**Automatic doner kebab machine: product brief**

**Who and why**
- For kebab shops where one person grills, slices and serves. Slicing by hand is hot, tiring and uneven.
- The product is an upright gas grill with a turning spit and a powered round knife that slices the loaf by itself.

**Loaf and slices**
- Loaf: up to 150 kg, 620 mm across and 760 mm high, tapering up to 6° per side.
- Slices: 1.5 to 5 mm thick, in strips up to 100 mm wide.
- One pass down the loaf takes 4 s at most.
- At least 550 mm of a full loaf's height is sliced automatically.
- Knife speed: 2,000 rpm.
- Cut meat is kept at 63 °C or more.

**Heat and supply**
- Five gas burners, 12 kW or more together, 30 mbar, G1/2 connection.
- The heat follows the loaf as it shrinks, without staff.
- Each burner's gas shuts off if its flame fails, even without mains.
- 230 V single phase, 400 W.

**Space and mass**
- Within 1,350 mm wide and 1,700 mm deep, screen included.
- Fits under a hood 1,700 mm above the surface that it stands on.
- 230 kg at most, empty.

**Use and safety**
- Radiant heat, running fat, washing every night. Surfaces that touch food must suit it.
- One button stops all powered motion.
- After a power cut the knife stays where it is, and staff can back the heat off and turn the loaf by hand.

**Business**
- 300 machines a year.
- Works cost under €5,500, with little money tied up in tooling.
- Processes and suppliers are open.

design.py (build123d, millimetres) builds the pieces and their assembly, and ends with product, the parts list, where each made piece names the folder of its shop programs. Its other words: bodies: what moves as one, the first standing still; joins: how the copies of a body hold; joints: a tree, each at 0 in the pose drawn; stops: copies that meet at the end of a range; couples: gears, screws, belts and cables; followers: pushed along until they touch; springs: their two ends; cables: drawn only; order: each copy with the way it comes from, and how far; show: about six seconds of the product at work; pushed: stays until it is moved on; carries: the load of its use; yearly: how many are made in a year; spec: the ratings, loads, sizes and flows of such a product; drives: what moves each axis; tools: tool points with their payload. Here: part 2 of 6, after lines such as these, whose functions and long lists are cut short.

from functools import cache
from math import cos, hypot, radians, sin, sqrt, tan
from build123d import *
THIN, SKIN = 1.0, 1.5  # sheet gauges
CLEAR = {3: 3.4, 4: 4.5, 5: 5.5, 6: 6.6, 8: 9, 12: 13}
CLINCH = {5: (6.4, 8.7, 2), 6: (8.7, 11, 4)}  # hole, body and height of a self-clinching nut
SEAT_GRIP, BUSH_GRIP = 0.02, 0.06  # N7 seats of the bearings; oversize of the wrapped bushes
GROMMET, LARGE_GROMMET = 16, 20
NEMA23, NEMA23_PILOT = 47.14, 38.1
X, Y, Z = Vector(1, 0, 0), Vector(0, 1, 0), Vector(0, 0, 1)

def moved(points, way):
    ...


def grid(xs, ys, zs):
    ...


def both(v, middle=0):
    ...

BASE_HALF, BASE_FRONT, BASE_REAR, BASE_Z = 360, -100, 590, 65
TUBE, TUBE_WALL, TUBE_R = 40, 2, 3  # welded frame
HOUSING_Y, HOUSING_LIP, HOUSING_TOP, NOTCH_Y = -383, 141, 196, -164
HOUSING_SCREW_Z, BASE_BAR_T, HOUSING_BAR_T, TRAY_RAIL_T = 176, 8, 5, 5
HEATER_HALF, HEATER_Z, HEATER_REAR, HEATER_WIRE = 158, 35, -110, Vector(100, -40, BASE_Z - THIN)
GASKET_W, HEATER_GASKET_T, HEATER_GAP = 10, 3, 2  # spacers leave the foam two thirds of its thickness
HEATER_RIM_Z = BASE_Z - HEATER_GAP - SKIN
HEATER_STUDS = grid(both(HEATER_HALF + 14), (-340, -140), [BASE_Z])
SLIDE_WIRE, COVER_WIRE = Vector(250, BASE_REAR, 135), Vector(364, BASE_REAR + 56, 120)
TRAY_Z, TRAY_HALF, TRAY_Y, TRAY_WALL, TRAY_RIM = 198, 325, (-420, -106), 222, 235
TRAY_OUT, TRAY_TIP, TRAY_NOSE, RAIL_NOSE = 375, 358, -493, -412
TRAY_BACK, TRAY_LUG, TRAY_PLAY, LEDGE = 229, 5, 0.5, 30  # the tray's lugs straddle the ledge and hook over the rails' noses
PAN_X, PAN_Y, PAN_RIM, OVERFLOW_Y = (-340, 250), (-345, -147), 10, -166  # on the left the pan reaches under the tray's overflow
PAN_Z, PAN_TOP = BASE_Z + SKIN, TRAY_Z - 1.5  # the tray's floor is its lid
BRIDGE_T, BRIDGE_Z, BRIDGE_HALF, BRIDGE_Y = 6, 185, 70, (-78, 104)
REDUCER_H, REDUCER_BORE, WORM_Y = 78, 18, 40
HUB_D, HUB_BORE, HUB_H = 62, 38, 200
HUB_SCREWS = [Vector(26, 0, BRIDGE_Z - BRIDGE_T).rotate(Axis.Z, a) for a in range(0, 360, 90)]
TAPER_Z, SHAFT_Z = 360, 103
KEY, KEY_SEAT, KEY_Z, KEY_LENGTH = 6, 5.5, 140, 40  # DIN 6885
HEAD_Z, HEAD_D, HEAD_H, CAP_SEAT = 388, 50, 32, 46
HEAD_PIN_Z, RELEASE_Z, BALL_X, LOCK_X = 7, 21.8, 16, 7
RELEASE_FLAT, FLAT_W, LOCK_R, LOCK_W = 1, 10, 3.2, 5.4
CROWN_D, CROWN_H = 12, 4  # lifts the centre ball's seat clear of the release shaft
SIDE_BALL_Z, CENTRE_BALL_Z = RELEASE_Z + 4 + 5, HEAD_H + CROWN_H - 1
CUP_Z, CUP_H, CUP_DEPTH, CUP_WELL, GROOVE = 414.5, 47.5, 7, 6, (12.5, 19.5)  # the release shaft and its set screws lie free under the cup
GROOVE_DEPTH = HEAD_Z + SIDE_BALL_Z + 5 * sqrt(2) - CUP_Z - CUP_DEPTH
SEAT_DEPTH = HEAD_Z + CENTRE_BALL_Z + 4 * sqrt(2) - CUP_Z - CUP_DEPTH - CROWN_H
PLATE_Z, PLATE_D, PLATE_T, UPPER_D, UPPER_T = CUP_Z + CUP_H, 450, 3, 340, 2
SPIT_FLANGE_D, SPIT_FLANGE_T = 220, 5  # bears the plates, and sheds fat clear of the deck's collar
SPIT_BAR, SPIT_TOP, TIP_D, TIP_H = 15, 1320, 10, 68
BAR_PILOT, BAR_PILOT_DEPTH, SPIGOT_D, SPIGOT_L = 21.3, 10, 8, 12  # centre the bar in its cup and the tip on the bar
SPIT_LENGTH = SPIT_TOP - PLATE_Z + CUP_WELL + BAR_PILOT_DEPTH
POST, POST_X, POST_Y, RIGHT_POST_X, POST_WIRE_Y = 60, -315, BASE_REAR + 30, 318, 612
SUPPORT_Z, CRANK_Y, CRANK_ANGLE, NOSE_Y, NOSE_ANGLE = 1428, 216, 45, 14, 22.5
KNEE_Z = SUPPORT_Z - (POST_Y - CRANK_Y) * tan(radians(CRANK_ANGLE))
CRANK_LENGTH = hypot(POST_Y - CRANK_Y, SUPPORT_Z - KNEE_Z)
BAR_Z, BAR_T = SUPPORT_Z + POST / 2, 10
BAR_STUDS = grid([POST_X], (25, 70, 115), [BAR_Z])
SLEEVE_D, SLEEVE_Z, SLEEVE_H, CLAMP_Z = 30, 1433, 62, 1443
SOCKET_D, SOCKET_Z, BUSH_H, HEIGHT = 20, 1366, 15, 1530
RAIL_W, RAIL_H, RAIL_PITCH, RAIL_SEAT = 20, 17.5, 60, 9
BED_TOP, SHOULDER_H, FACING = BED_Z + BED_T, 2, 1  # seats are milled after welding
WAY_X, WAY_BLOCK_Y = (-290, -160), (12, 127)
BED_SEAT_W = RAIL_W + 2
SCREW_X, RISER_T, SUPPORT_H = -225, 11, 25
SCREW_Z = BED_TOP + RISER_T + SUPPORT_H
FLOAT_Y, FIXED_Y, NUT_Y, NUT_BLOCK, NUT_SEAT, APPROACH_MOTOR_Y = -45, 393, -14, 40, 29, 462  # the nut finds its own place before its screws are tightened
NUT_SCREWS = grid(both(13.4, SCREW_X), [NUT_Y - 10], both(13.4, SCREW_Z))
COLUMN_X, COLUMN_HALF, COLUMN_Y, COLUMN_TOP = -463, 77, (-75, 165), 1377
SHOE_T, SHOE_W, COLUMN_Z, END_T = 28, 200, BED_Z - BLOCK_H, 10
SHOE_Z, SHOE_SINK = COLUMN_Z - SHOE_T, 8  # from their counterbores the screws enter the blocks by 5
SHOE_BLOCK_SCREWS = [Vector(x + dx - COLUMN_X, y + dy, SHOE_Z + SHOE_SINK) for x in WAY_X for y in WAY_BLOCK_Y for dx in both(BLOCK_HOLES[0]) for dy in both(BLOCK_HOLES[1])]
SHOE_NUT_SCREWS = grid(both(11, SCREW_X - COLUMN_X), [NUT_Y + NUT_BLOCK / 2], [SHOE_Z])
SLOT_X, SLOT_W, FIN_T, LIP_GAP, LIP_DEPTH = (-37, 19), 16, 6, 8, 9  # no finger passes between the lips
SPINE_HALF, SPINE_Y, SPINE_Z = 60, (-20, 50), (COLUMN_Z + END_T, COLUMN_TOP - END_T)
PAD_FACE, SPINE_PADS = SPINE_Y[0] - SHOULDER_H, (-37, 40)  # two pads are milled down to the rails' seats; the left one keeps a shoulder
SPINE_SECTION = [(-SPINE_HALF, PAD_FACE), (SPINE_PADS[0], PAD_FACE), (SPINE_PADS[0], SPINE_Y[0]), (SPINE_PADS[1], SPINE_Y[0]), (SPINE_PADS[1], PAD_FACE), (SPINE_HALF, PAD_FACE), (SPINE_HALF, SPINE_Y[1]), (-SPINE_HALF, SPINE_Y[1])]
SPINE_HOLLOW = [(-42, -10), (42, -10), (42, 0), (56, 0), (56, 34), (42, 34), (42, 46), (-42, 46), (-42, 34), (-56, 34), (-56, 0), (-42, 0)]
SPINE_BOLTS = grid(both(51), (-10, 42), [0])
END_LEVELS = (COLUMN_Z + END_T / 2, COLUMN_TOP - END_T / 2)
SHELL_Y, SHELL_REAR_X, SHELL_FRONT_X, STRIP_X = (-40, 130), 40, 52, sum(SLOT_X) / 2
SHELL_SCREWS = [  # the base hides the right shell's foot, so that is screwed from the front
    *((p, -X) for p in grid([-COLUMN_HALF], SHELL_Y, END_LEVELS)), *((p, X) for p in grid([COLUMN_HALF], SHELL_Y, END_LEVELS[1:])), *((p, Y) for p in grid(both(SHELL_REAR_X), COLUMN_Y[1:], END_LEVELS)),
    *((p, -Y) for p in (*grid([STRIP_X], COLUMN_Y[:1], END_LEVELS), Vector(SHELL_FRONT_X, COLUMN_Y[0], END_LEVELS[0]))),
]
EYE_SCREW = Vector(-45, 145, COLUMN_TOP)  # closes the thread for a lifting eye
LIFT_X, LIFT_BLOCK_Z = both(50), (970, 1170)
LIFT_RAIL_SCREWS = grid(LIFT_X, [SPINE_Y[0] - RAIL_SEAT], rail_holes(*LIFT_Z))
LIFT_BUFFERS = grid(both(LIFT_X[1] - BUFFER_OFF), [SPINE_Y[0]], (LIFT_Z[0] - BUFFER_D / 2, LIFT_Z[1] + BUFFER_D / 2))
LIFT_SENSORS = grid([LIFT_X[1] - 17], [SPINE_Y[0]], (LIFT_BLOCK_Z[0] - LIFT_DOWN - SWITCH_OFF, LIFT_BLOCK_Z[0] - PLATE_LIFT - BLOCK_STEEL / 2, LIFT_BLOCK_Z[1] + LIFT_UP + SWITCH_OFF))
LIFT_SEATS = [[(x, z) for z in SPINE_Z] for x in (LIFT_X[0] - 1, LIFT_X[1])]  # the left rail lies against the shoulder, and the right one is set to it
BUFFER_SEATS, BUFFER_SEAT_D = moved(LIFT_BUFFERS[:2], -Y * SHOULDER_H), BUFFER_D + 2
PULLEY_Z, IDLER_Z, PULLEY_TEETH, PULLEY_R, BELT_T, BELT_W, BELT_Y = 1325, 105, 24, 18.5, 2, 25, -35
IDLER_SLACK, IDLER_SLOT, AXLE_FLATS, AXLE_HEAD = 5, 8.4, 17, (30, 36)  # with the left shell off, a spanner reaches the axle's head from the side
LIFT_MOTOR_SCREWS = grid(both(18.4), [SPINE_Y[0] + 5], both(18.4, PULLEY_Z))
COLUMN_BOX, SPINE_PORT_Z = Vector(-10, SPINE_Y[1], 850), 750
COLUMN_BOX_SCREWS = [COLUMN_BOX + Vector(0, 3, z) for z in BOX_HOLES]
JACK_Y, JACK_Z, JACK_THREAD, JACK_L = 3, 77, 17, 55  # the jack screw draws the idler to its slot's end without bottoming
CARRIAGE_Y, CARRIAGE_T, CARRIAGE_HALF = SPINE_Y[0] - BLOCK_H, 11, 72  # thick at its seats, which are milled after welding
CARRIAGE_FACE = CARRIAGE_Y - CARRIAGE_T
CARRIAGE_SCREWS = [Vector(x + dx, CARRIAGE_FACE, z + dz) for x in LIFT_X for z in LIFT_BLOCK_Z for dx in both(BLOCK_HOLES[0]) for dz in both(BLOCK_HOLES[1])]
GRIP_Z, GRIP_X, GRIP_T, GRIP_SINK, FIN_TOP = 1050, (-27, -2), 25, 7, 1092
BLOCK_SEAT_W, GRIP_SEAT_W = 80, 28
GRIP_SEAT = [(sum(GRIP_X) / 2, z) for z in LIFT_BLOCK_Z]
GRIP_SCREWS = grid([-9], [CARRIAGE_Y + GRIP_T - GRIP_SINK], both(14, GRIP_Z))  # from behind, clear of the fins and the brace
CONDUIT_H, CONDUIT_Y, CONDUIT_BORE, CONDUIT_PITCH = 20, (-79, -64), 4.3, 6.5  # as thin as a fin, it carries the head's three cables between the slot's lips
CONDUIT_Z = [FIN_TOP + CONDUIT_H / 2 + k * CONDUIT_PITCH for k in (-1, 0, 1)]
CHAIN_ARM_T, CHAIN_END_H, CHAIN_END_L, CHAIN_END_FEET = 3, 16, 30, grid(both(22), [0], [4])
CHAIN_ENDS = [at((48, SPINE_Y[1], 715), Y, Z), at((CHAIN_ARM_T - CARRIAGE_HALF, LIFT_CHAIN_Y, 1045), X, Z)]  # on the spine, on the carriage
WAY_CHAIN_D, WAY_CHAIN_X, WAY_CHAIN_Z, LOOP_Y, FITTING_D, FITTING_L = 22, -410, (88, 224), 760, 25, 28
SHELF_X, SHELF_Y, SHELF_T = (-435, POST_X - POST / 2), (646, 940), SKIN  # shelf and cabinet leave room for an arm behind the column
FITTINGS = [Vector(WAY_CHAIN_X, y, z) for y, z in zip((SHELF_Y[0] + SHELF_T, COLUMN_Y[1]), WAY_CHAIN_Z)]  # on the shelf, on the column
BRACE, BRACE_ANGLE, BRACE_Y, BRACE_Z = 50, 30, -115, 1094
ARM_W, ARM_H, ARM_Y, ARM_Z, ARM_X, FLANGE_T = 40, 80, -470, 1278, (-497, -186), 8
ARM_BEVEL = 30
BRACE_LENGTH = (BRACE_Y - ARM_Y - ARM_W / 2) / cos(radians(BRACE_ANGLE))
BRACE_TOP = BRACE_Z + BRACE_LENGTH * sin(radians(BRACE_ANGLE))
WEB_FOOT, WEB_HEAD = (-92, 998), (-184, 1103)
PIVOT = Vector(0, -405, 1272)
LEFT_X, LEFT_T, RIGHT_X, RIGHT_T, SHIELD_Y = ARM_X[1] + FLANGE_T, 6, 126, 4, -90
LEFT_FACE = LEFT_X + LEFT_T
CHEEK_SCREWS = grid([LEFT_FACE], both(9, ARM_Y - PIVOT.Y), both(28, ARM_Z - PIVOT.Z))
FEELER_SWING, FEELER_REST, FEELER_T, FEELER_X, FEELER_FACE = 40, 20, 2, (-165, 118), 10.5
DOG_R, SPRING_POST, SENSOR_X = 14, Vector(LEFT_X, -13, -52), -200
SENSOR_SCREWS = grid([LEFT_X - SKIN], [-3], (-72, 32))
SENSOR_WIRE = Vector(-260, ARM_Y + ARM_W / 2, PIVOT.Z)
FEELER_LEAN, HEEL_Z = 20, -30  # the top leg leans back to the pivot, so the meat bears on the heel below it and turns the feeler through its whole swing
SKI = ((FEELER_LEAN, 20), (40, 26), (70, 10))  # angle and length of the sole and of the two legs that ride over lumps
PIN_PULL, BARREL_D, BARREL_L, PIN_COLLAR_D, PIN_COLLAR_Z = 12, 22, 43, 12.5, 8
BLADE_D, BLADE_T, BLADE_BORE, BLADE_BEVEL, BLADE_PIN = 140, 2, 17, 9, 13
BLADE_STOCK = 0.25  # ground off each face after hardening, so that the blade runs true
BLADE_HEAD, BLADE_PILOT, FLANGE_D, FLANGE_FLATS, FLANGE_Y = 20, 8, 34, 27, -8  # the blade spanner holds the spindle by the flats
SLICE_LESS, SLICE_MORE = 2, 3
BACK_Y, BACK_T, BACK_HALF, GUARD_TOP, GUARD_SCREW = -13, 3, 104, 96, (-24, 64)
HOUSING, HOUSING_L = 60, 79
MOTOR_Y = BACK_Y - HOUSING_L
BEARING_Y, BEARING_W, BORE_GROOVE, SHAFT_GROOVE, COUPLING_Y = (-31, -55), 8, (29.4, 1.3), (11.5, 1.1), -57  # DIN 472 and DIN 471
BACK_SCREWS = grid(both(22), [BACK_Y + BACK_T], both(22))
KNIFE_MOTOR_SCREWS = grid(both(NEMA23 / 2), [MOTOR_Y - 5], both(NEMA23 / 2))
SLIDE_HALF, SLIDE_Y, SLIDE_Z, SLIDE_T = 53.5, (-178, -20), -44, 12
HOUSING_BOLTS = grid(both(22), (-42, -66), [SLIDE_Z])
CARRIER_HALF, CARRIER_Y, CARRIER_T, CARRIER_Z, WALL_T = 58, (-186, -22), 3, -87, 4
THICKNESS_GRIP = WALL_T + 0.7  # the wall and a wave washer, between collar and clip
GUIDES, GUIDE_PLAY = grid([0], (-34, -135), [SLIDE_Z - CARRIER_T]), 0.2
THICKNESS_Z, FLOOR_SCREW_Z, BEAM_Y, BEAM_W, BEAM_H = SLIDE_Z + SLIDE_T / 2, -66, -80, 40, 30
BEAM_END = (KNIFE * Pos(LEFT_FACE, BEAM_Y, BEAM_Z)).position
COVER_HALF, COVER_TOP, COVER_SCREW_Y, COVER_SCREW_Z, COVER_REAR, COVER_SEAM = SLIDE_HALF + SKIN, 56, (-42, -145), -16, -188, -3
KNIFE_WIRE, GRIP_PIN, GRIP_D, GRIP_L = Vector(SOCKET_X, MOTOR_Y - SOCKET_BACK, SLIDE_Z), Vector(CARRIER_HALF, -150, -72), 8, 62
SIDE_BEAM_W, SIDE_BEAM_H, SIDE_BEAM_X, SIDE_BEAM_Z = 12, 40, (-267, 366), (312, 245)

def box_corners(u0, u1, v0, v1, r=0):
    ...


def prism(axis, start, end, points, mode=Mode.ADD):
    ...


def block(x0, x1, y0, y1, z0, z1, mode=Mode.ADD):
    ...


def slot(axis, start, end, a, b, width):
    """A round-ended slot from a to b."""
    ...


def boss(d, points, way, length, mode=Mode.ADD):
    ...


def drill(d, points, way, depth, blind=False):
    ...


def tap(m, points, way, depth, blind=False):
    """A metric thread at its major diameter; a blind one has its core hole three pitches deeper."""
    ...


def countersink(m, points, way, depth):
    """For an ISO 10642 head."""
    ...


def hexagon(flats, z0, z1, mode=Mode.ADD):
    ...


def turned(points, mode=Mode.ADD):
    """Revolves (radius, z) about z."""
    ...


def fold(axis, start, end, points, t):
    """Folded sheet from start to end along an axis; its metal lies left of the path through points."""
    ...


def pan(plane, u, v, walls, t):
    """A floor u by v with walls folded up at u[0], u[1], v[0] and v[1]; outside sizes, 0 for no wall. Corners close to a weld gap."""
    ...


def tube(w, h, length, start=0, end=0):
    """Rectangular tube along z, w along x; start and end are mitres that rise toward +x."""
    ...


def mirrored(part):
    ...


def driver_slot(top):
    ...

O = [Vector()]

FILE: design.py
HEATER_OPENING = (GASKET_W + 2 - HEATER_HALF, HEATER_HALF - GASKET_W - 2, HOUSING_Y + GASKET_W + 5, HEATER_REAR - GASKET_W - 2)


def make_heater_rim():
    with BuildPart() as p:
        face = (HEATER_RIM_Z, HEATER_RIM_Z + SKIN)
        prism("z", *face, box_corners(*both(HEATER_HALF), HOUSING_Y + SKIN, HEATER_REAR))
        for s in HEATER_STUDS:
            prism("z", *face, box_corners(*both(18, s.X - (6 if s.X > 0 else -6)), *both(14, s.Y), 5))
        prism("z", *face, box_corners(*HEATER_OPENING, 3), Mode.SUBTRACT)
        drill(CLEAR[5] + 0.5, moved(HEATER_STUDS, -Z * HEATER_GAP), -Z, SKIN)
    return p.part


@cache
def make_right_tray_rail():
    with BuildPart() as p:
        fold("z", TRAY_Z - 20, TRAY_Z, [(BASE_HALF - 70, RAIL_NOSE), (BASE_HALF, RAIL_NOSE), (BASE_HALF, RAIL_NOSE + 20)], TRAY_RAIL_T)
        prism("x", BASE_HALF - TRAY_RAIL_T, BASE_HALF, [(RAIL_NOSE + 20, TRAY_Z - 20), (NOTCH_Y, HOUSING_TOP), (BASE_FRONT - 2, HOUSING_TOP), (BASE_FRONT - 2, 228), (RAIL_NOSE + 20, TRAY_Z)])
    return p.part


def make_left_tray_rail():
    return mirrored(make_right_tray_rail())


def make_water_pan():
    """Lifts out by its two rims."""
    with BuildPart() as p:
        (front, rear), rim = PAN_Y, PAN_TOP - THIN
        fold("x", PAN_X[0] + THIN, PAN_X[1] - THIN, [(front - PAN_RIM, rim), (front, rim), (front, PAN_Z), (rear, PAN_Z), (rear, rim), (rear + PAN_RIM, rim)], THIN)
    return p.part


@cache
def make_pan_end():
    """Seal-welded all round."""
    with BuildPart() as p:
        front, rear = PAN_Y
        prism("x", 0, THIN, [(front, PAN_Z, 2), (rear, PAN_Z, 2), (rear, PAN_TOP), (front, PAN_TOP)])
    return p.part


def flare(corners):
    """A flat leg of thin sheet through corners, on their upper side."""
    face = Face(Wire.make_polygon(corners))
    way = face.normal_at()
    extrude(face, THIN, way if way.Z > 0 else -way)


def tray_rim(x, y):
    """A point on the tray's flared sides."""
    return Vector(x, y, TRAY_WALL + (TRAY_RIM - TRAY_WALL) * (x - TRAY_HALF) / (TRAY_OUT - TRAY_HALF))


def make_tray():
    with BuildPart() as p:
        front, rear = TRAY_Y
        root, tip = Vector(0, front, TRAY_WALL), Vector(0, TRAY_NOSE, tray_rim(TRAY_TIP, 0).Z)
        root += (tip - root) / 16
        fold("x", *both(TRAY_HALF - THIN), [(root.Y, root.Z), (front, TRAY_WALL), (front, TRAY_Z), (rear, TRAY_Z), (rear, TRAY_BACK)], THIN)
        flare([root - X * (TRAY_HALF + 1.5), root + X * (TRAY_HALF + 1.5), tip + X * (TRAY_TIP - 0.5), tip - X * (TRAY_TIP - 0.5)])
    return p.part


@cache
def make_right_tray_side():
    """Seal-welded along the tray's floor, walls and flare."""
    with BuildPart() as p:
        (front, rear), top, low, root = TRAY_Y, TRAY_WALL - 4, TRAY_Z - TRAY_LUG, tray_rim(TRAY_HALF + 4, 0)
        near, far, ledge = RAIL_NOSE - TRAY_PLAY, RAIL_NOSE + TRAY_RAIL_T + TRAY_PLAY, BASE_FRONT - LEDGE
        hook = [(front, low, 1), (near, low, 1), (near, TRAY_Z), (far, TRAY_Z), (far, low, 1), (far + 8, low), (far + 14, TRAY_Z)]
        prism("x", TRAY_HALF - THIN, TRAY_HALF, [*hook, (ledge - 6, TRAY_Z), (ledge, low), (rear, low, 1), (rear, top), (front, top)])
        fold("y", front, rear, [(TRAY_HALF, top), (TRAY_HALF, TRAY_WALL), (root.X, root.Z)], THIN)
        flare([root + Y * (front - 7.5), root + Y * rear, tray_rim(TRAY_OUT, rear), tray_rim(TRAY_TIP + 0.5, TRAY_NOSE)])
    return p.part


def make_left_tray_side():
    with BuildPart() as p:
        add(mirrored(make_right_tray_side()))
        slot("x", -TRAY_HALF, THIN - TRAY_HALF, *((y, TRAY_Z + 10) for y in both(13, OVERFLOW_Y)), 10)  # overflow, into the water pan
    return p.part


# ---------------------------------------------------------------- top support
def make_support_post():
    with BuildPart() as p:
        tube(POST, POST, KNEE_Z - BASE_Z, end=CRANK_ANGLE / 2)
    return p.part


def make_support_crank():
    with BuildPart() as p:
        tube(POST, POST, CRANK_LENGTH, start=-CRANK_ANGLE / 2, end=CRANK_ANGLE / 2)
    return p.part


def make_support_nose():
    with BuildPart() as p:
        tube(POST, POST, CRANK_Y - NOSE_Y, start=-CRANK_ANGLE / 2, end=NOSE_ANGLE)
        drill(8.1, [(POST / 2, 0, CRANK_Y - s.Y) for s in BAR_STUDS], -X, TUBE_WALL)
    return p.part


def make_nose_cap():
    with BuildPart() as p:
        prism("z", 0, 2, box_corners(*both(32), *both(POST / 2), TUBE_R))
    return p.part


def make_right_post():
    with BuildPart() as p:
        tube(POST, POST, SIDE_BEAM_Z[1] + SIDE_BEAM_H / 2 - BASE_Z)
        drill(GROMMET, [(-POST / 2, POST_WIRE_Y - POST_Y, COVER_WIRE.Z - BASE_Z)], X, POST)
    return p.part


def make_post_cap():
    with BuildPart() as p:
        prism("z", 0, 2, box_corners(*both(POST / 2), *both(POST / 2), TUBE_R))
    return p.part


def make_cable_cover():
    with BuildPart() as p:
        pan(Plane(X * 382, Y, -X), (BASE_REAR, COVER_WIRE.Y), (-164, -BASE_Z), (34, 34, 34, 0), SKIN)
        drill(GROMMET, [COVER_WIRE], -Y, SKIN)
    return p.part


def make_top_bar():
    with BuildPart() as p:
        left, right = both(POST / 2 + 3, POST_X)
        prism("z", 0, BAR_T, [(left, -2, 6), (-60, -20), (20, -22, 20), (52, -6, 5), (52, 6, 5), (20, 22, 20), (-60, 24), (right, 140, 8), (left, 140, 6)])
        drill(SLEEVE_D + 0.2, O, Z, BAR_T)
        drill(CLEAR[8], moved(BAR_STUDS, -Z * BAR_Z), Z, BAR_T)
    return p.part


def make_socket_sleeve():
    with BuildPart() as p:
        bore, r = SOCKET_D / 2, SLEEVE_D / 2
        turned([(bore, 0), (r - 1, 0), (r, 1), (r, SLEEVE_H - 8), (r - 2.5, SLEEVE_H), (bore + 0.5, SLEEVE_H), (bore, SLEEVE_H - 0.5)])
        tap(5, [(r, 0, CLAMP_Z - SLEEVE_Z)], -X, 6)
    return p.part


def make_top_socket():
    with BuildPart() as p:
        r, top = SOCKET_D / 2 - 0.04, HEIGHT - SOCKET_Z
        turned([(0, 0), (7.5, 0), (r, 8), (r, top - 22), (16, top - 4), (16, top - 1), (15, top), (0, top)])
        drill(TIP_D + 0.2, O, Z, 20, blind=True)  # its point comes down on the tip, and keeps the cup on its balls
        turned([(0, 0), (TIP_D / 2 + 1.4, 0), (TIP_D / 2 + 1, 0.8), (TIP_D / 2 + 1, BUSH_H), (0, BUSH_H)], Mode.SUBTRACT)
    return p.part


# ---------------------------------------------------------------- spit
def make_spit_housing():
    with BuildPart() as p:
        r, bore, seat, upper, lower = HUB_D / 2, HUB_BORE / 2, TAPER_Z - BRIDGE_Z, (47 - SEAT_GRIP) / 2, (42 - SEAT_GRIP) / 2
        turned([(21.5, 0), (r - 0.5, 0), (r, 0.5), (r, HUB_H - 1), (r - 1, HUB_H), (24, HUB_H), (upper, HUB_H - 0.5), (upper, seat), (bore, seat), (bore, 12), (lower, 12), (lower, 0.5)])
        tap(5, [(s.X, s.Y, 0) for s in HUB_SCREWS], Z, 13, blind=True)
    return p.part


def make_spit_shaft():
    with BuildPart() as p:
        steps = [(REDUCER_BORE - 0.03, SHAFT_Z), (20.01, BRIDGE_Z - 3.5), (19, BRIDGE_Z - 1.3), (20.01, BRIDGE_Z), (24, BRIDGE_Z + 12.5), (25.02, TAPER_Z - 2), (32, TAPER_Z + 15), (19.97, HEAD_Z), (0, HEAD_Z + 13)]
        profile = [(0, 0), (steps[0][0] / 2 - 1, 0), (steps[0][0] / 2, 1)]
        for (d, _), (after, z) in zip(steps, steps[1:]):
            profile += [(d / 2, z - SHAFT_Z), (after / 2, z - SHAFT_Z)]
        r, top = profile[-2]
        turned([*profile[:-2], (r, top - 1), (r - 1, top), (0, top)])
        slot("x", KEY_SEAT, REDUCER_BORE, *((0, z - SHAFT_Z) for z in both((KEY_LENGTH - KEY) / 2, KEY_Z)), KEY)
        drill(6, [(0, -12, HEAD_Z + HEAD_PIN_Z - SHAFT_Z)], Y, 24)
    return p.part


def make_coupling_body():
    with BuildPart() as p:
        r, seat = HEAD_D / 2, CAP_SEAT / 2 + 0.025
        crown, top = CROWN_D / 2, HEAD_H + CROWN_H
        turned([(10.5, 0), (r - 1, 0), (r, 1), (r, HEAD_H - 4), (seat, HEAD_H - 4), (seat, HEAD_H - 0.5), (seat - 0.5, HEAD_H), (crown, HEAD_H), (crown, top - 0.5), (crown - 0.5, top), (0, top), (0, 14), (10, 14), (10, 0.5)])
        drill(6, [(0, -r, HEAD_PIN_Z)], Y, HEAD_D)
        drill(8, [(-r, 0, RELEASE_Z)], X, HEAD_D)
        drill(10.2, grid(both(BALL_X), [0], [HEAD_H]), -Z, HEAD_H - RELEASE_Z)
        drill(8.1, [Z * top], -Z, top - CENTRE_BALL_Z + 4 * hypot(1, 0.6) - 0.3 * 8.1, blind=True)  # the centre ball lies in the drill's cone
        tap(5, grid(both(LOCK_X), [-r], [RELEASE_Z]), Y, r)
    return p.part


def make_coupling_cap():
    with BuildPart() as p:
        r, seat = HEAD_D / 2, CAP_SEAT / 2
        crown = CROWN_D / 2 + 0.25
        turned([(3.9, CROWN_H), (crown, CROWN_H), (crown, 0), (seat, 0), (seat, -3.8), (r, -3.8), (r, 0.5), (r - 0.5, 1), (crown + 1, 1), (crown + 1, CROWN_H + 0.5), (crown + 0.5, CROWN_H + 1), (3.9, CROWN_H + 1)])
        drill(9.8, grid(both(BALL_X), [0], [0]), Z, 1)
    return p.part


def make_release_shaft():
    """The set screws bear in its grooves; a quarter turn brings its two flats under the side balls, which then drop."""
    with BuildPart() as p:
        turned([(0, -24), (3.5, -24), (3.93, -23.5), (3.93, 23.5), (3.5, 24), (0, 24)])
        for z in both(LOCK_X):
            turned(box_corners(LOCK_R, 4, *both(LOCK_W / 2, z)), Mode.SUBTRACT)
        for z in both(BALL_X):
            block(RELEASE_FLAT, 4, -4, 4, *both(FLAT_W / 2, z), Mode.SUBTRACT)
        driver_slot(24)
    return p.part


def make_spit_cup():
    with BuildPart() as p:
        r, bore = HUB_D / 2, HEAD_D / 2 + 0.2
        turned([(bore + 1, 0), (r - 1, 0), (r, 1), (r, CUP_H - 0.5), (r - 0.5, CUP_H), (21, CUP_H), (21, CUP_H - CUP_WELL), (0, CUP_H - CUP_WELL), (0, CUP_DEPTH), (bore, CUP_DEPTH), (bore, 1)])
        drill(BAR_PILOT, [Z * (CUP_H - CUP_WELL)], -Z, BAR_PILOT_DEPTH)
        drill(CROWN_D + 4, [Z * CUP_DEPTH], Z, CROWN_H)
        add(Solid.make_cone(SEAT_DEPTH, 0, SEAT_DEPTH, Plane(Z * (CUP_DEPTH + CROWN_H))), mode=Mode.SUBTRACT)
        for ends in (GROOVE, (-GROOVE[1], -GROOVE[0])):
            prism("x", *ends, [(-GROOVE_DEPTH, CUP_DEPTH), (GROOVE_DEPTH, CUP_DEPTH), (0, CUP_DEPTH + GROOVE_DEPTH)], Mode.SUBTRACT)
            add([Solid.make_cone(GROOVE_DEPTH, 0, GROOVE_DEPTH, Plane((x, 0, CUP_DEPTH), Y, Z)) for x in ends], mode=Mode.SUBTRACT)
    return p.part


def make_spit_flange():
    with BuildPart() as p:
        turned(box_corners(HUB_D / 2 + 0.1, SPIT_FLANGE_D / 2, -SPIT_FLANGE_T, 0))
    return p.part


def make_spit_bar():
    with BuildPart() as p:
        prism("z", 0, SPIT_LENGTH, box_corners(*both(SPIT_BAR / 2), *both(SPIT_BAR / 2)))
        drill(SPIGOT_D, [Z * SPIT_LENGTH], -Z, SPIGOT_L + 2, blind=True)
    return p.part


def make_spit_tip():
    with BuildPart() as p:
        spigot = SPIGOT_D / 2 - 0.03
        turned([(0, -SPIGOT_L), (spigot - 0.7, -SPIGOT_L), (spigot, 0.7 - SPIGOT_L), (spigot, 0), (SPIT_BAR / 2, 0), (SPIT_BAR / 2, 12), (TIP_D / 2 - 0.1, 39), (TIP_D / 2 - 0.1, TIP_H - 7), (1, TIP_H), (0, TIP_H)])
    return p.part


def slotted_plate(d, t):
    with BuildPart() as p:
        boss(d, O, Z, t)
        half = SPIT_BAR / 2 + 0.25
        block(-half, d, -half, half, 0, t, Mode.SUBTRACT)
    return p.part


def make_meat_plate():
    return slotted_plate(PLATE_D, PLATE_T)


def make_upper_plate():
    return slotted_plate(UPPER_D, UPPER_T)


# ---------------------------------------------------------------- column
def make_column_shoe():
    """Reaches under the base to the four blocks."""
    with BuildPart() as p:
        block(-COLUMN_HALF, WAY_X[1] - COLUMN_X + 27, COLUMN_Y[1] - SHOE_W, COLUMN_Y[1], SHOE_Z, COLUMN_Z)
        drill(CLEAR[5], SHOE_BLOCK_SCREWS, Z, SHOE_T)
        drill(10, SHOE_BLOCK_SCREWS, -Z, SHOE_SINK)
        drill(CLEAR[8], [*SHOE_NUT_SCREWS, *moved(SPINE_BOLTS, Z * SHOE_Z)], Z, SHOE_T)
        drill(CLEAR[6], [(0, JACK_Y, SHOE_Z)], Z, SHOE_T)
    return p.part


def make_nut_bracket():
    with BuildPart() as p:
        prism("z", COLUMN_Z - SCREW_Z, 23, box_corners(-22.5, 22.5, 0, NUT_BLOCK))
        drill(NUT_SEAT, O, Y, NUT_BLOCK)
        tap(5, [(s.X - SCREW_X, 0, s.Z - SCREW_Z) for s in NUT_SCREWS], Y, 12, blind=True)
        tap(8, grid(both(11), [NUT_BLOCK / 2], [COLUMN_Z - SCREW_Z]), Z, 20, blind=True)
    return p.part


def end_plate(level):
    """Closes one end of the column; the shells are screwed to its edges."""
    prism("z", 0, END_T, box_corners(*both(COLUMN_HALF - SKIN), COLUMN_Y[0] + SKIN, COLUMN_Y[1] - SKIN, 2))
    for screw, up in SHELL_SCREWS:
        if screw.Z == level:
            tap(4, [Vector(screw.X, screw.Y, END_T / 2) - up * SKIN], -up, 9, blind=True)


def make_column_floor():
    with BuildPart() as p:
        end_plate(END_LEVELS[0])
        drill(CLEAR[8], SPINE_BOLTS, Z, END_T)
        drill(CLEAR[6], [Y * JACK_Y], Z, END_T)
    return p.part


def make_column_cap():
    with BuildPart() as p:
        end_plate(END_LEVELS[1])
        countersink(8, moved(SPINE_BOLTS, Z * END_T), -Z, END_T)
        tap(8, [EYE_SCREW - Z * SPINE_Z[1]], -Z, END_T)
    return p.part


def make_spine():
    with BuildPart() as p:
        front, rear = SPINE_Y
        prism("z", *SPINE_Z, SPINE_SECTION)
        prism("z", *SPINE_Z, SPINE_HOLLOW, Mode.SUBTRACT)
        for ends in LIFT_SEATS:
            slot("y", PAD_FACE, front, *ends, BED_SEAT_W)
        drill(BUFFER_SEAT_D, BUFFER_SEATS, Y, SHOULDER_H)
        for z, way in zip(SPINE_Z, (Z, -Z)):
            tap(8, moved(SPINE_BOLTS, Z * z), way, 20, blind=True)
        tap(5, moved(LIFT_RAIL_SCREWS, Y * RAIL_SEAT), Y, 13, blind=True)
        tap(8, [*LIFT_BUFFERS, *LIFT_SENSORS], Y, 10)
        drill(40.1, [(0, front, PULLEY_Z)], Y, 10)  # gearbox pilot
        drill(62, [(0, rear, PULLEY_Z)], -Y, 4)
        drill(CLEAR[5], LIFT_MOTOR_SCREWS, Y, 5)
        drill(9, LIFT_MOTOR_SCREWS, -Y, 5)
        slot("y", front, front + 10, *((0, z) for z in both(IDLER_SLACK, IDLER_Z)), IDLER_SLOT)
        drill(LARGE_GROMMET, [(COLUMN_BOX.X, rear, SPINE_PORT_Z)], -Y, 4)
        tap(4, moved(COLUMN_BOX_SCREWS, -Y * 3), -Y, 4)
        tap(4, [(CHAIN_ENDS[0] * Pos(s.X, 0, 0)).position for s in CHAIN_END_FEET], -Y, 8, blind=True)
    return p.part


def make_tensioner():
    with BuildPart() as p:
        prism("z", JACK_Z, IDLER_Z + 15, box_corners(-15, 15, -10, 15))
        tap(8, [(0, -10, IDLER_Z)], Y, 25)
        tap(6, [(0, JACK_Y, JACK_Z)], Z, JACK_THREAD, blind=True)
    return p.part


def axle_blank():
    with BuildPart() as p:
        (neck, top), r = AXLE_HEAD, 10
        turned([(0, -24), (3.2, -24), (4, -23.2), (4, -2.5), (3.1, -2.5), (3.1, 0), (5.99, 0), (5.99, neck), (r, neck), (r, top - 1), (r - 1.5, top), (0, top)])
    return p.part


def make_idler_axle():
    with BuildPart() as p:
        add(axle_blank())
        hexagon(AXLE_FLATS, -30, AXLE_HEAD[1], Mode.INTERSECT)
    return p.part


def shell(side, front_edge):
    """One half of the column's skin, from its slot round to the middle of the back."""
    path = [(front_edge, COLUMN_Y[0]), (side * COLUMN_HALF, COLUMN_Y[0]), (side * COLUMN_HALF, COLUMN_Y[1]), (side * 0.2, COLUMN_Y[1])]
    fold("z", COLUMN_Z, COLUMN_TOP, path[::side], SKIN)
    for screw, up in SHELL_SCREWS:
        if side * screw.X >= SHELL_REAR_X:
            drill(CLEAR[4], [screw], -up, SKIN)


def make_left_shell():
    with BuildPart() as p:
        shell(-1, SLOT_X[0] - SLOT_W / 2)
        for z in range(1290, 1350, 12):  # air for the lift motor
            slot("y", COLUMN_Y[0], COLUMN_Y[0] + SKIN, (-66, z), (-58, z), 6)
            slot("y", COLUMN_Y[1] - SKIN, COLUMN_Y[1], (-60, z), (-14, z), 6)
    return p.part


def make_right_shell():
    with BuildPart() as p:
        shell(1, SLOT_X[1] + SLOT_W / 2)
        drill(FITTING_D + 0.2, [FITTINGS[1] - X * COLUMN_X], -Y, SKIN)
    return p.part


def make_slot_strip():
    with BuildPart() as p:
        prism("y", COLUMN_Y[0], COLUMN_Y[0] + SKIN, box_corners(SLOT_X[0] + SLOT_W / 2, SLOT_X[1] - SLOT_W / 2, COLUMN_Z, COLUMN_TOP))
        drill(CLEAR[4], grid([STRIP_X], [COLUMN_Y[0]], END_LEVELS), Y, SKIN)
    return p.part


LIP_SECTION = [(0, 0), ((SLOT_W - LIP_GAP) / 2, 0), ((SLOT_W - LIP_GAP) / 2, LIP_DEPTH), (1, LIP_DEPTH), (1, 2 * SKIN), (-12, 2 * SKIN), (-12, SKIN), (0, SKIN)]
LIP_HALF = (SPINE_Z[1] - SPINE_Z[0]) / 2 - 1


@cache
def make_slot_lip():
    with BuildPart() as p:
        prism("z", *both(LIP_HALF), LIP_SECTION)
    return p.part


def make_filter_hood():
    with BuildPart() as p:
        face, left, right = COLUMN_Y[0] - 26, -COLUMN_HALF + 2 * SKIN, SLOT_X[0] + 22
        pan(Plane(Y * face, X, Y), (left, right), (-1350, -1262), (26, 25.5, 0, 0), SKIN)
        fold("x", left + 3, right - 3, [(COLUMN_Y[0] - 2, 1371), (face, 1354), (face, 1340)], SKIN)
        for x in (left, right - SKIN):
            prism("x", x, x + SKIN, [(face + 3, 1350), (COLUMN_Y[0] - 0.5, 1350), (COLUMN_Y[0] - 0.5, 1371), (face + 3, 1355)])
    return p.part


def make_chain_shelf():  # carries the approach chain's lower run
    with BuildPart() as p:
        pan(Plane.XY.offset(BASE_Z), SHELF_X, SHELF_Y, (30, 46, 46, 0), SHELF_T)
        prism("x", SHELF_X[1] - SHELF_T, SHELF_X[1], box_corners(BASE_REAR + 2, SHELF_Y[0] + 10, BASE_Z + 4, BASE_Z + 46))  # a tongue along the post
        drill(FITTING_D + 0.2, FITTINGS[:1], -Y, SHELF_T)
    return p.part


# ---------------------------------------------------------------- carriage and arm
def carriage_blank():
    with BuildPart() as p:
        low, high, half = LIFT_BLOCK_Z[0] - 30, LIFT_BLOCK_Z[1] + 30, CARRIAGE_HALF
        notch = [(-half, FIN_TOP + 24), (-24, FIN_TOP + 24, 4), (-24, FIN_TOP, 4), (-half, FIN_TOP)]
        prism("y", CARRIAGE_FACE, CARRIAGE_Y + FACING, [(-half, low, 3), (half, low, 3), (half, high, 3), (-half, high, 3), *notch])
    return p.part


def make_lift_carriage():
    with BuildPart() as p:
        add(carriage_blank())
        for z in LIFT_BLOCK_Z:
            block(*both(CARRIAGE_HALF), CARRIAGE_Y, CARRIAGE_Y + FACING, *both(BLOCK_SEAT_W / 2, z), Mode.SUBTRACT)
        slot("y", CARRIAGE_Y, CARRIAGE_Y + FACING, *GRIP_SEAT, GRIP_SEAT_W)
        drill(CLEAR[5], CARRIAGE_SCREWS, Y, CARRIAGE_T)
        tap(5, [(s.X, CARRIAGE_Y, s.Z) for s in GRIP_SCREWS], -Y, CARRIAGE_T)
    return p.part


def make_chain_arm():
    """Reaches past the spine to the lift's chain; the head's cables are tied along its top."""
    with BuildPart() as p:
        end = CHAIN_ENDS[1].position
        low, root, rear = end.Z - CHAIN_END_L, CARRIAGE_Y + FACING, end.Y + 12
        prism("x", -CARRIAGE_HALF, end.X, [(root, FIN_TOP - 40), (end.Y - 12, low), (rear, low, 3), (rear, FIN_TOP, 3), (root, FIN_TOP)])
        tap(4, [(CHAIN_ENDS[1] * Pos(s.X, 0, 0)).position for s in CHAIN_END_FEET], -X, CHAIN_ARM_T)
        drill(6, grid([end.X], (-20, 20), [FIN_TOP - 8]), -X, CHAIN_ARM_T)
    return p.part


def make_conduit():
    with BuildPart() as p:
        prism("y", *CONDUIT_Y, box_corners(*both(FIN_T / 2), FIN_TOP, FIN_TOP + CONDUIT_H))
        drill(CONDUIT_BORE, grid([0], CONDUIT_Y[:1], CONDUIT_Z), Y, CONDUIT_Y[1] - CONDUIT_Y[0])
    return p.part


def make_belt_clamp():
    """Its slot straddles the belt's left run, and the teeth lie in the grooves."""
    with BuildPart() as p:
        screws, floor = moved(GRIP_SCREWS, (0, -CARRIAGE_Y, -GRIP_Z)), 2.4
        prism("z", *both(22), box_corners(*GRIP_X, 0, GRIP_T))
        block(-PULLEY_R - BELT_T, -PULLEY_R, floor, GRIP_T, -22, 22, Mode.SUBTRACT)
        drill(3, grid([-PULLEY_R + 0.6], [GRIP_T], range(-15, 16, 5)), -Y, GRIP_T - floor)
        drill(CLEAR[5], screws, -Y, GRIP_T)
        drill(10, screws, Y, GRIP_SINK)
    return p.part


@cache
def make_fin():
    with BuildPart() as p:
        prism("x", *both(FIN_T / 2), [(CARRIAGE_FACE, WEB_FOOT[1]), (CARRIAGE_FACE, FIN_TOP), (-100, FIN_TOP, 4), (-100, 1118, 4), (-160, 1150, 4), WEB_HEAD, WEB_FOOT])
    return p.part


WEB_WAY = Vector(0, *WEB_HEAD) - Vector(0, *WEB_FOOT)


def make_fin_web():
    with BuildPart() as p:
        prism("z", 0, 2, box_corners(0, round(WEB_WAY.length) - 2, *both(BRACE / 2)))
    return p.part


def make_brace():
    with BuildPart() as p:
        tube(BRACE, BRACE, BRACE_LENGTH, start=BRACE_ANGLE, end=BRACE_ANGLE)
    return p.part


def make_arm():
    with BuildPart() as p:
        tube(ARM_H, ARM_W, ARM_X[1] - ARM_X[0])
        drill(25, [(BRACE_TOP - ARM_Z, -ARM_W / 2, COLUMN_X + STRIP_X - ARM_X[0] + 6)], Y, TUBE_WALL)
        drill(GROMMET, [(SENSOR_WIRE.Z - ARM_Z, -ARM_W / 2, SENSOR_WIRE.X - ARM_X[0])], Y, TUBE_WALL)
    return p.part


def make_arm_end():
    with BuildPart() as p:
        prism("y", *both(ARM_W / 2), [(-10, 20 * tan(radians(ARM_BEVEL)) - ARM_H / 2), (10, -ARM_H / 2), (10, ARM_H / 2), (-10, ARM_H / 2)])
    return p.part


def make_arm_flange():
    with BuildPart() as p:
        prism("x", 0, FLANGE_T, box_corners(*both(ARM_W / 2), *both(ARM_H / 2), TUBE_R))
        tap(6, [(0, s.Y + PIVOT.Y - ARM_Y, s.Z + PIVOT.Z - ARM_Z) for s in CHEEK_SCREWS], X, FLANGE_T)
        drill(20, [(0, BEAM_END.Y - ARM_Y, BEAM_END.Z - ARM_Z)], X, FLANGE_T)
    return p.part

# ---------------------------------------------------------------- cradle and feeler
def dog_at(angle):
    return Vector(0, -DOG_R, 0).rotate(Axis.X, angle)


def make_left_cheek():
    with BuildPart() as p:
        prism("x", LEFT_X, LEFT_FACE, [(SHIELD_Y, -57), (-42, -120), (-20, -120, 6), (22, -82, 6), (22, 44, 6), (SHIELD_Y, 46)])
        drill(19, [X * LEFT_X], X, LEFT_T)  # F6800 bearing
        drill(CLEAR[6], CHEEK_SCREWS, -X, LEFT_T)
        drill(20, [BEAM_END - PIVOT], -X, LEFT_T)
        drill(4, [SPRING_POST], X, LEFT_T)
        tap(4, moved(SENSOR_SCREWS, X * SKIN), X, LEFT_T)
        with BuildSketch(Plane.YZ.offset(LEFT_X)):  # its ends are the feeler's stops
            with BuildLine() as arc:
                CenterArc((0, 0), DOG_R, 180 + FEELER_REST - FEELER_SWING + 0.8, FEELER_SWING - 1.6)
            SlotArc(arc.wire(), 4.4)
        extrude(amount=LEFT_T, mode=Mode.SUBTRACT)
    return p.part


def make_right_cheek():
    with BuildPart() as p:
        prism("x", RIGHT_X, RIGHT_X + RIGHT_T, [(SHIELD_Y, -116, 6), (-8, -120, 8), (27, -96, 8), (31, 65), (24, 127, 6), (-27, 128, 6), (SHIELD_Y, 42)])
        drill(16.2, [X * RIGHT_X], X, RIGHT_T)
    return p.part


def make_cradle_beam():
    with BuildPart() as p:
        tube(BEAM_H, BEAM_W, RIGHT_X - LEFT_FACE)
        drill(22, [(0, BEAM_W / 2, 18 - LEFT_FACE)], -Y, TUBE_WALL)
    return p.part


def make_splash_shield():
    with BuildPart() as p:
        fold("x", LEFT_FACE, RIGHT_X, [(SHIELD_Y, 42), (SHIELD_Y, -57), (-43, -118)], SKIN)
        prism("y", SHIELD_Y, SHIELD_Y + SKIN, box_corners(*both(CARRIER_HALF + 1), -24, 50, 2), Mode.SUBTRACT)
    return p.part


def make_carrier():
    with BuildPart() as p:
        fold("y", *CARRIER_Y, [(CARRIER_HALF, CARRIER_Z), (CARRIER_HALF, SLIDE_Z), (-CARRIER_HALF, SLIDE_Z), (-CARRIER_HALF, CARRIER_Z)], CARRIER_T)
        block(*both(CARRIER_HALF), *both(BEAM_W / 2 + 0.2, BEAM_Y), CARRIER_Z, SLIDE_Z - CARRIER_T, Mode.SUBTRACT)
        for x in (-CARRIER_HALF, CARRIER_HALF - 7.5):
            block(x, x + 7.5, *both(BEAM_W / 2 + 0.2, BEAM_Y), CARRIER_Z, SLIDE_Z, Mode.SUBTRACT)
        for g in GUIDES:
            slot("z", g.Z, SLIDE_Z, (0, g.Y - SLICE_LESS + 0.1), (0, g.Y + SLICE_MORE - 0.1), 8.2)
        slot("z", GUIDES[0].Z, SLIDE_Z, *((KNIFE_WIRE.X, y) for y in both(9, KNIFE_WIRE.Y)), 14)
        drill(GRIP_D + 0.2, [GRIP_PIN], -X, CARRIER_T)
    return p.part


def make_carrier_wall():
    with BuildPart() as p:
        prism("y", CARRIER_Y[0] - WALL_T, CARRIER_Y[0], box_corners(*both(CARRIER_HALF), CARRIER_Z, -27, 2))
        drill(6.2, [(0, CARRIER_Y[0], THICKNESS_Z)], -Y, WALL_T)
        drill(CLEAR[5], [(0, CARRIER_Y[0], FLOOR_SCREW_Z)], -Y, WALL_T)
    return p.part


def make_carrier_floor():
    with BuildPart() as p:
        fold("x", *both(CARRIER_HALF - CARRIER_T - 0.3), [(CARRIER_Y[0], FLOOR_SCREW_Z + 10), (CARRIER_Y[0], CARRIER_Z), (BEAM_Y - 44, CARRIER_Z)], 2)
        drill(CLINCH[5][0], [(0, CARRIER_Y[0], FLOOR_SCREW_Z)], Y, 2)
    return p.part


def make_grip_pin():
    with BuildPart() as p:
        boss(GRIP_D, [Z * -CARRIER_T], Z, CARRIER_T + GRIP_L)
    return p.part


def make_feeler():
    with BuildPart() as p:
        left, right = FEELER_X
        fold("z", -12, 2, [(right, -18), (right, FEELER_FACE), (left, FEELER_FACE), (left, -18)], FEELER_T)
        prism("y", FEELER_FACE - FEELER_T, FEELER_FACE, [(left + 4, -12), (left + 30, HEEL_Z + 4), (right - 30, HEEL_Z + 4), (right - 4, -12)])
        ski = [Vector(FEELER_FACE, -12), Vector(FEELER_FACE, HEEL_Z)]
        for angle, length in SKI:
            ski.append(ski[-1] - Y.rotate(Axis.Z, -angle) * length)
        fold("x", left + 30, right - 30, ski[::-1], FEELER_T)
        for x in (left, right - FEELER_T):
            prism("x", x, x + FEELER_T, [(-22, -12, 4), (4, -12), (4, 2), (2, 11, 3), (-22, 11, 4)])
        drill(6.2, [X * left], X, right - left)
        drill(4.2, [X * left + dog_at(-FEELER_LEAN)], X, FEELER_T)
    return p.part


def make_feeler_hub():
    """z points toward the feeler; the hollow end takes the sensor's shaft."""
    with BuildPart() as p:
        turned([(0, 6), (2.5, 6), (2.97, 5.5), (2.97, 0), (17.5, 0), (18, -0.5), (18, -5), (5.7, -5), (5.7, -6), (5.005, -6), (5.005, -27.5), (4.5, -28), (0, -28)])
        drill(6, [Z * -28], Z, 12, blind=True)
        drill(4, [X * DOG_R], -Z, 5)
        tap(3, [(-5.1, 0, -23)], X, 4)
    return p.part


def make_sensor_bracket():
    with BuildPart() as p:
        low, high = SENSOR_SCREWS[0].Z, SENSOR_SCREWS[1].Z
        fold("y", -24, 18, [(LEFT_X, low - 7), (LEFT_X, low + 10), (SENSOR_X + SKIN, low + 10), (SENSOR_X + SKIN, high - 10), (LEFT_X, high - 10), (LEFT_X, high + 7)], SKIN)
        drill(CLEAR[4], SENSOR_SCREWS, X, SKIN)
        drill(10.2, [X * SENSOR_X], X, SKIN)
    return p.part


def make_pin_barrel():
    with BuildPart() as p:
        r = BARREL_D / 2
        bore, room, stop = PIN_COLLAR_D / 2 + 0.05, 5.5, PIN_COLLAR_Z + PIN_PULL
        turned([(bore, 0), (7.5, 0), (8, 0.5), (8, RIGHT_T), (r, RIGHT_T), (r, 31), (7, 34), (7, BARREL_L), (3.1, BARREL_L), (3.1, BARREL_L - 4), (room, BARREL_L - 4), (room, stop), (bore, stop)])
    return p.part


def make_spring_pin():
    """z = 0 is the barrel's mouth."""
    with BuildPart() as p:
        turned([(0, -13), (2.2, -13), (2.97, -12), (2.97, -7.8), (PIN_COLLAR_D / 2, -7.8), (PIN_COLLAR_D / 2, PIN_COLLAR_Z), (3, PIN_COLLAR_Z), (3, BARREL_L + 9.3), (2.3, BARREL_L + 10), (0, BARREL_L + 10)])
    return p.part


def coil(outer, wire, length):
    """The room that a coil spring takes."""
    with BuildPart() as p:
        turned(box_corners(outer / 2 - wire, outer / 2, 0, length))
    return p.part


PIN_SPRING = dict(wire=1.2, outer=10.6, active_coils=11, free_length=43, fitted_length=BARREL_L - 4 - PIN_COLLAR_Z, ends="closed")  # 24 N keeps the feeler on
FEELER_SPRING_ENDS = (SPRING_POST - X * 5, dog_at(FEELER_REST) + X * (LEFT_X - 5))
FEELER_SPRING = dict(wire=1.0, outer=8, active_coils=24, free_length=33, fitted_length=round((FEELER_SPRING_ENDS[1] - FEELER_SPRING_ENDS[0]).length - 4, 2), ends="hooks")


def make_pin_spring():
    return coil(PIN_SPRING["outer"], PIN_SPRING["wire"], PIN_SPRING["fitted_length"])


def make_feeler_spring():
    return coil(FEELER_SPRING["outer"], FEELER_SPRING["wire"], FEELER_SPRING["fitted_length"])


# ---------------------------------------------------------------- knife unit
def make_slide_plate():
    with BuildPart() as p:
        prism("z", SLIDE_Z, SLIDE_Z + SLIDE_T, box_corners(*both(SLIDE_HALF), *SLIDE_Y, 4))
        countersink(5, HOUSING_BOLTS, Z, SLIDE_T)
        tap(5, moved(GUIDES, Z * CARRIER_T), Z, SLIDE_T)
        tap(6, [(0, SLIDE_Y[0], THICKNESS_Z)], Y, 20, blind=True)
        drill(18, [KNIFE_WIRE], Z, SLIDE_T)
    return p.part


@cache
def make_guide_bush():
    with BuildPart() as p:
        turned([(2.65, -2 - GUIDE_PLAY), (8, -2 - GUIDE_PLAY), (8, -GUIDE_PLAY), (4, -GUIDE_PLAY), (4, CARRIER_T - 0.3), (3.7, CARRIER_T), (2.65, CARRIER_T)])
    return p.part


def make_thickness_screw():
    with BuildPart() as p:
        clip = -THICKNESS_GRIP
        turned([(0, -26), (2.3, -26), (3, -25.3), (3, clip - 0.75), (2.5, clip - 0.75), (2.5, clip), (3, clip), (3, 0), (6, 0), (6, 4), (10, 4), (10, 11), (9, 12), (0, 12)])
    return p.part


@cache
def make_thumb_screw():
    with BuildPart() as p:
        turned([(0, -9), (1.9, -9), (2.5, -8.4), (2.5, -1.4), (1.9, -1.4), (1.9, 0), (6, 0), (6, 3), (10, 3), (10, 8), (9, 9), (0, 9)])
    return p.part


def make_cover_bracket():
    with BuildPart() as p:
        sole = SLIDE_Z + SLIDE_T
        fold("y", -160, -28, [(-SLIDE_HALF, -6), (-SLIDE_HALF, sole), (SLIDE_HALF, sole), (SLIDE_HALF, -6)], 2)
        drill(CLEAR[5], [(b.X, b.Y, sole) for b in HOUSING_BOLTS], Z, 2)
        drill(16, [(KNIFE_WIRE.X, KNIFE_WIRE.Y, sole)], Z, 2)
        drill(CLINCH[5][0], grid([-SLIDE_HALF], COVER_SCREW_Y, [COVER_SCREW_Z]), X, 2 * SLIDE_HALF)
    return p.part


SEAT_MOUTH, SPACER_L, CLAMP_END = 29, BEARING_Y[0] - BEARING_Y[1] - BEARING_W, 5


def clamp_offset(d):
    """How far from its axis the screws of a clamp coupling lie."""
    return d / 2 - 4


SPINDLE_BORES = [(28 - SEAT_GRIP, 0, BACK_Y - BEARING_Y[1]), (23, 0, HOUSING_L), (32, BACK_Y - BEARING_Y[1] + 1.5, HOUSING_L), (NEMA23_PILOT + 0.1, HOUSING_L - 3, HOUSING_L)]


def make_spindle_housing():
    with BuildPart() as p:
        prism("y", MOTOR_Y, BACK_Y, box_corners(*both(HOUSING / 2), *both(HOUSING / 2)))
        for d, start, end in SPINDLE_BORES:
            drill(d, [Y * (BACK_Y - start)], -Y, end - start)
        tap(4, moved(BACK_SCREWS, -Y * BACK_T), -Y, 11, blind=True)
        tap(4, moved(KNIFE_MOTOR_SCREWS, Y * 5), Y, 9, blind=True)
        tap(5, [(b.X, b.Y, -HOUSING / 2) for b in HOUSING_BOLTS], Z, 12.5, blind=True)
        drill(BORE_GROOVE[0], [Y * (BEARING_Y[0] + BEARING_W)], Y, BORE_GROOVE[1])
        add(Solid.make_cone(SEAT_MOUTH / 2, SEAT_MOUTH / 2 - 1, 1, Plane(Y * BACK_Y, z_dir=-Y)), mode=Mode.SUBTRACT)
        drill(6, grid([clamp_offset(25)], (COUPLING_Y - CLAMP_END, COUPLING_Y - 30 + CLAMP_END), [HOUSING / 2]), -Z, 20)  # key holes, in line with the coupling's clamp screws
    return p.part


def make_bearing_spacer():
    with BuildPart() as p:
        r, length = 13.9, SPACER_L
        turned([(12, 0), (r - 0.3, 0), (r, 0.3), (r, length - 0.3), (r - 0.3, length), (12, length)])
    return p.part


def make_spindle_spacer():
    with BuildPart() as p:
        turned([(6.1, 0), (7.5, 0), (7.8, 0.3), (7.8, SPACER_L - 0.3), (7.5, SPACER_L), (6.1, SPACER_L)])
    return p.part


def make_spindle():
    """z = 0 is the blade's face."""
    with BuildPart() as p:
        r, pilot, shoulder, groove, (root, width) = FLANGE_D / 2, BLADE_PILOT / 2, BEARING_Y[0] + BEARING_W, BEARING_Y[1], SHAFT_GROOVE
        seat = [(7.5, shoulder), (6.005, shoulder), (6.005, groove), (root / 2, groove), (root / 2, groove - width), (6.005, groove - width), (6.005, -69), (5.5, -70)]
        turned([(0, -BLADE_T), (r - 0.3, -BLADE_T), (r, -BLADE_T - 0.3), (r, FLANGE_Y), (7.5, FLANGE_Y), *seat, (0, -70)])
        turned([(0, -BLADE_T), (pilot + 0.3, -BLADE_T), (pilot, -BLADE_T - 0.3), (pilot, -BLADE_T - 3), (0, -BLADE_T - 3)], Mode.SUBTRACT)
        tap(6, [Z * -BLADE_T], -Z, 13, blind=True)
        for flat in ((FLANGE_FLATS / 2, r), (-r, -FLANGE_FLATS / 2)):
            block(-r, r, *flat, FLANGE_Y, -BLADE_T, Mode.SUBTRACT)
        drill(3, [(BLADE_PIN, 0, 0)], -Z, -FLANGE_Y)
    return p.part


BLADE_EDGE, BLADE_SINK = [(BLADE_D / 2, -0.1), (BLADE_D / 2 - BLADE_BEVEL, -BLADE_T)], (BLADE_HEAD - BLADE_BORE) / 2


def blade_disc(rim, stock=0):
    with BuildPart() as p:
        turned([(BLADE_BORE / 2, -BLADE_SINK), (BLADE_HEAD / 2 + stock, stock), *rim, (BLADE_BORE / 2, -BLADE_T - stock)])
        drill(3.2, [(BLADE_PIN, 0, stock)], -Z, BLADE_T + 2 * stock)
    return p.part


def blade_blank():
    return blade_disc([(BLADE_D / 2, BLADE_STOCK), (BLADE_D / 2, -BLADE_T - BLADE_STOCK)], BLADE_STOCK)


def make_blade():
    return blade_disc([(BLADE_D / 2, 0), *BLADE_EDGE])


def make_blade_screw():
    """Lies flush in the blade, which its cone and pilot centre."""
    with BuildPart() as p:
        pilot, under = BLADE_PILOT / 2 - 0.02, -BLADE_SINK - 0.2
        thread = [(0, -12.5), (2.4, -12.5), (3, -11.9), (3, -5.9), (2.3, -5.9), (2.3, -4.3)]
        turned([*thread, (pilot - 0.3, -4.3), (pilot, -4), (pilot, under), (BLADE_HEAD / 2 + under, under), (BLADE_HEAD / 2, 0), (BLADE_HEAD / 2, 0.3), (0, 0.3)])
        driver_slot(0.3)
    return p.part
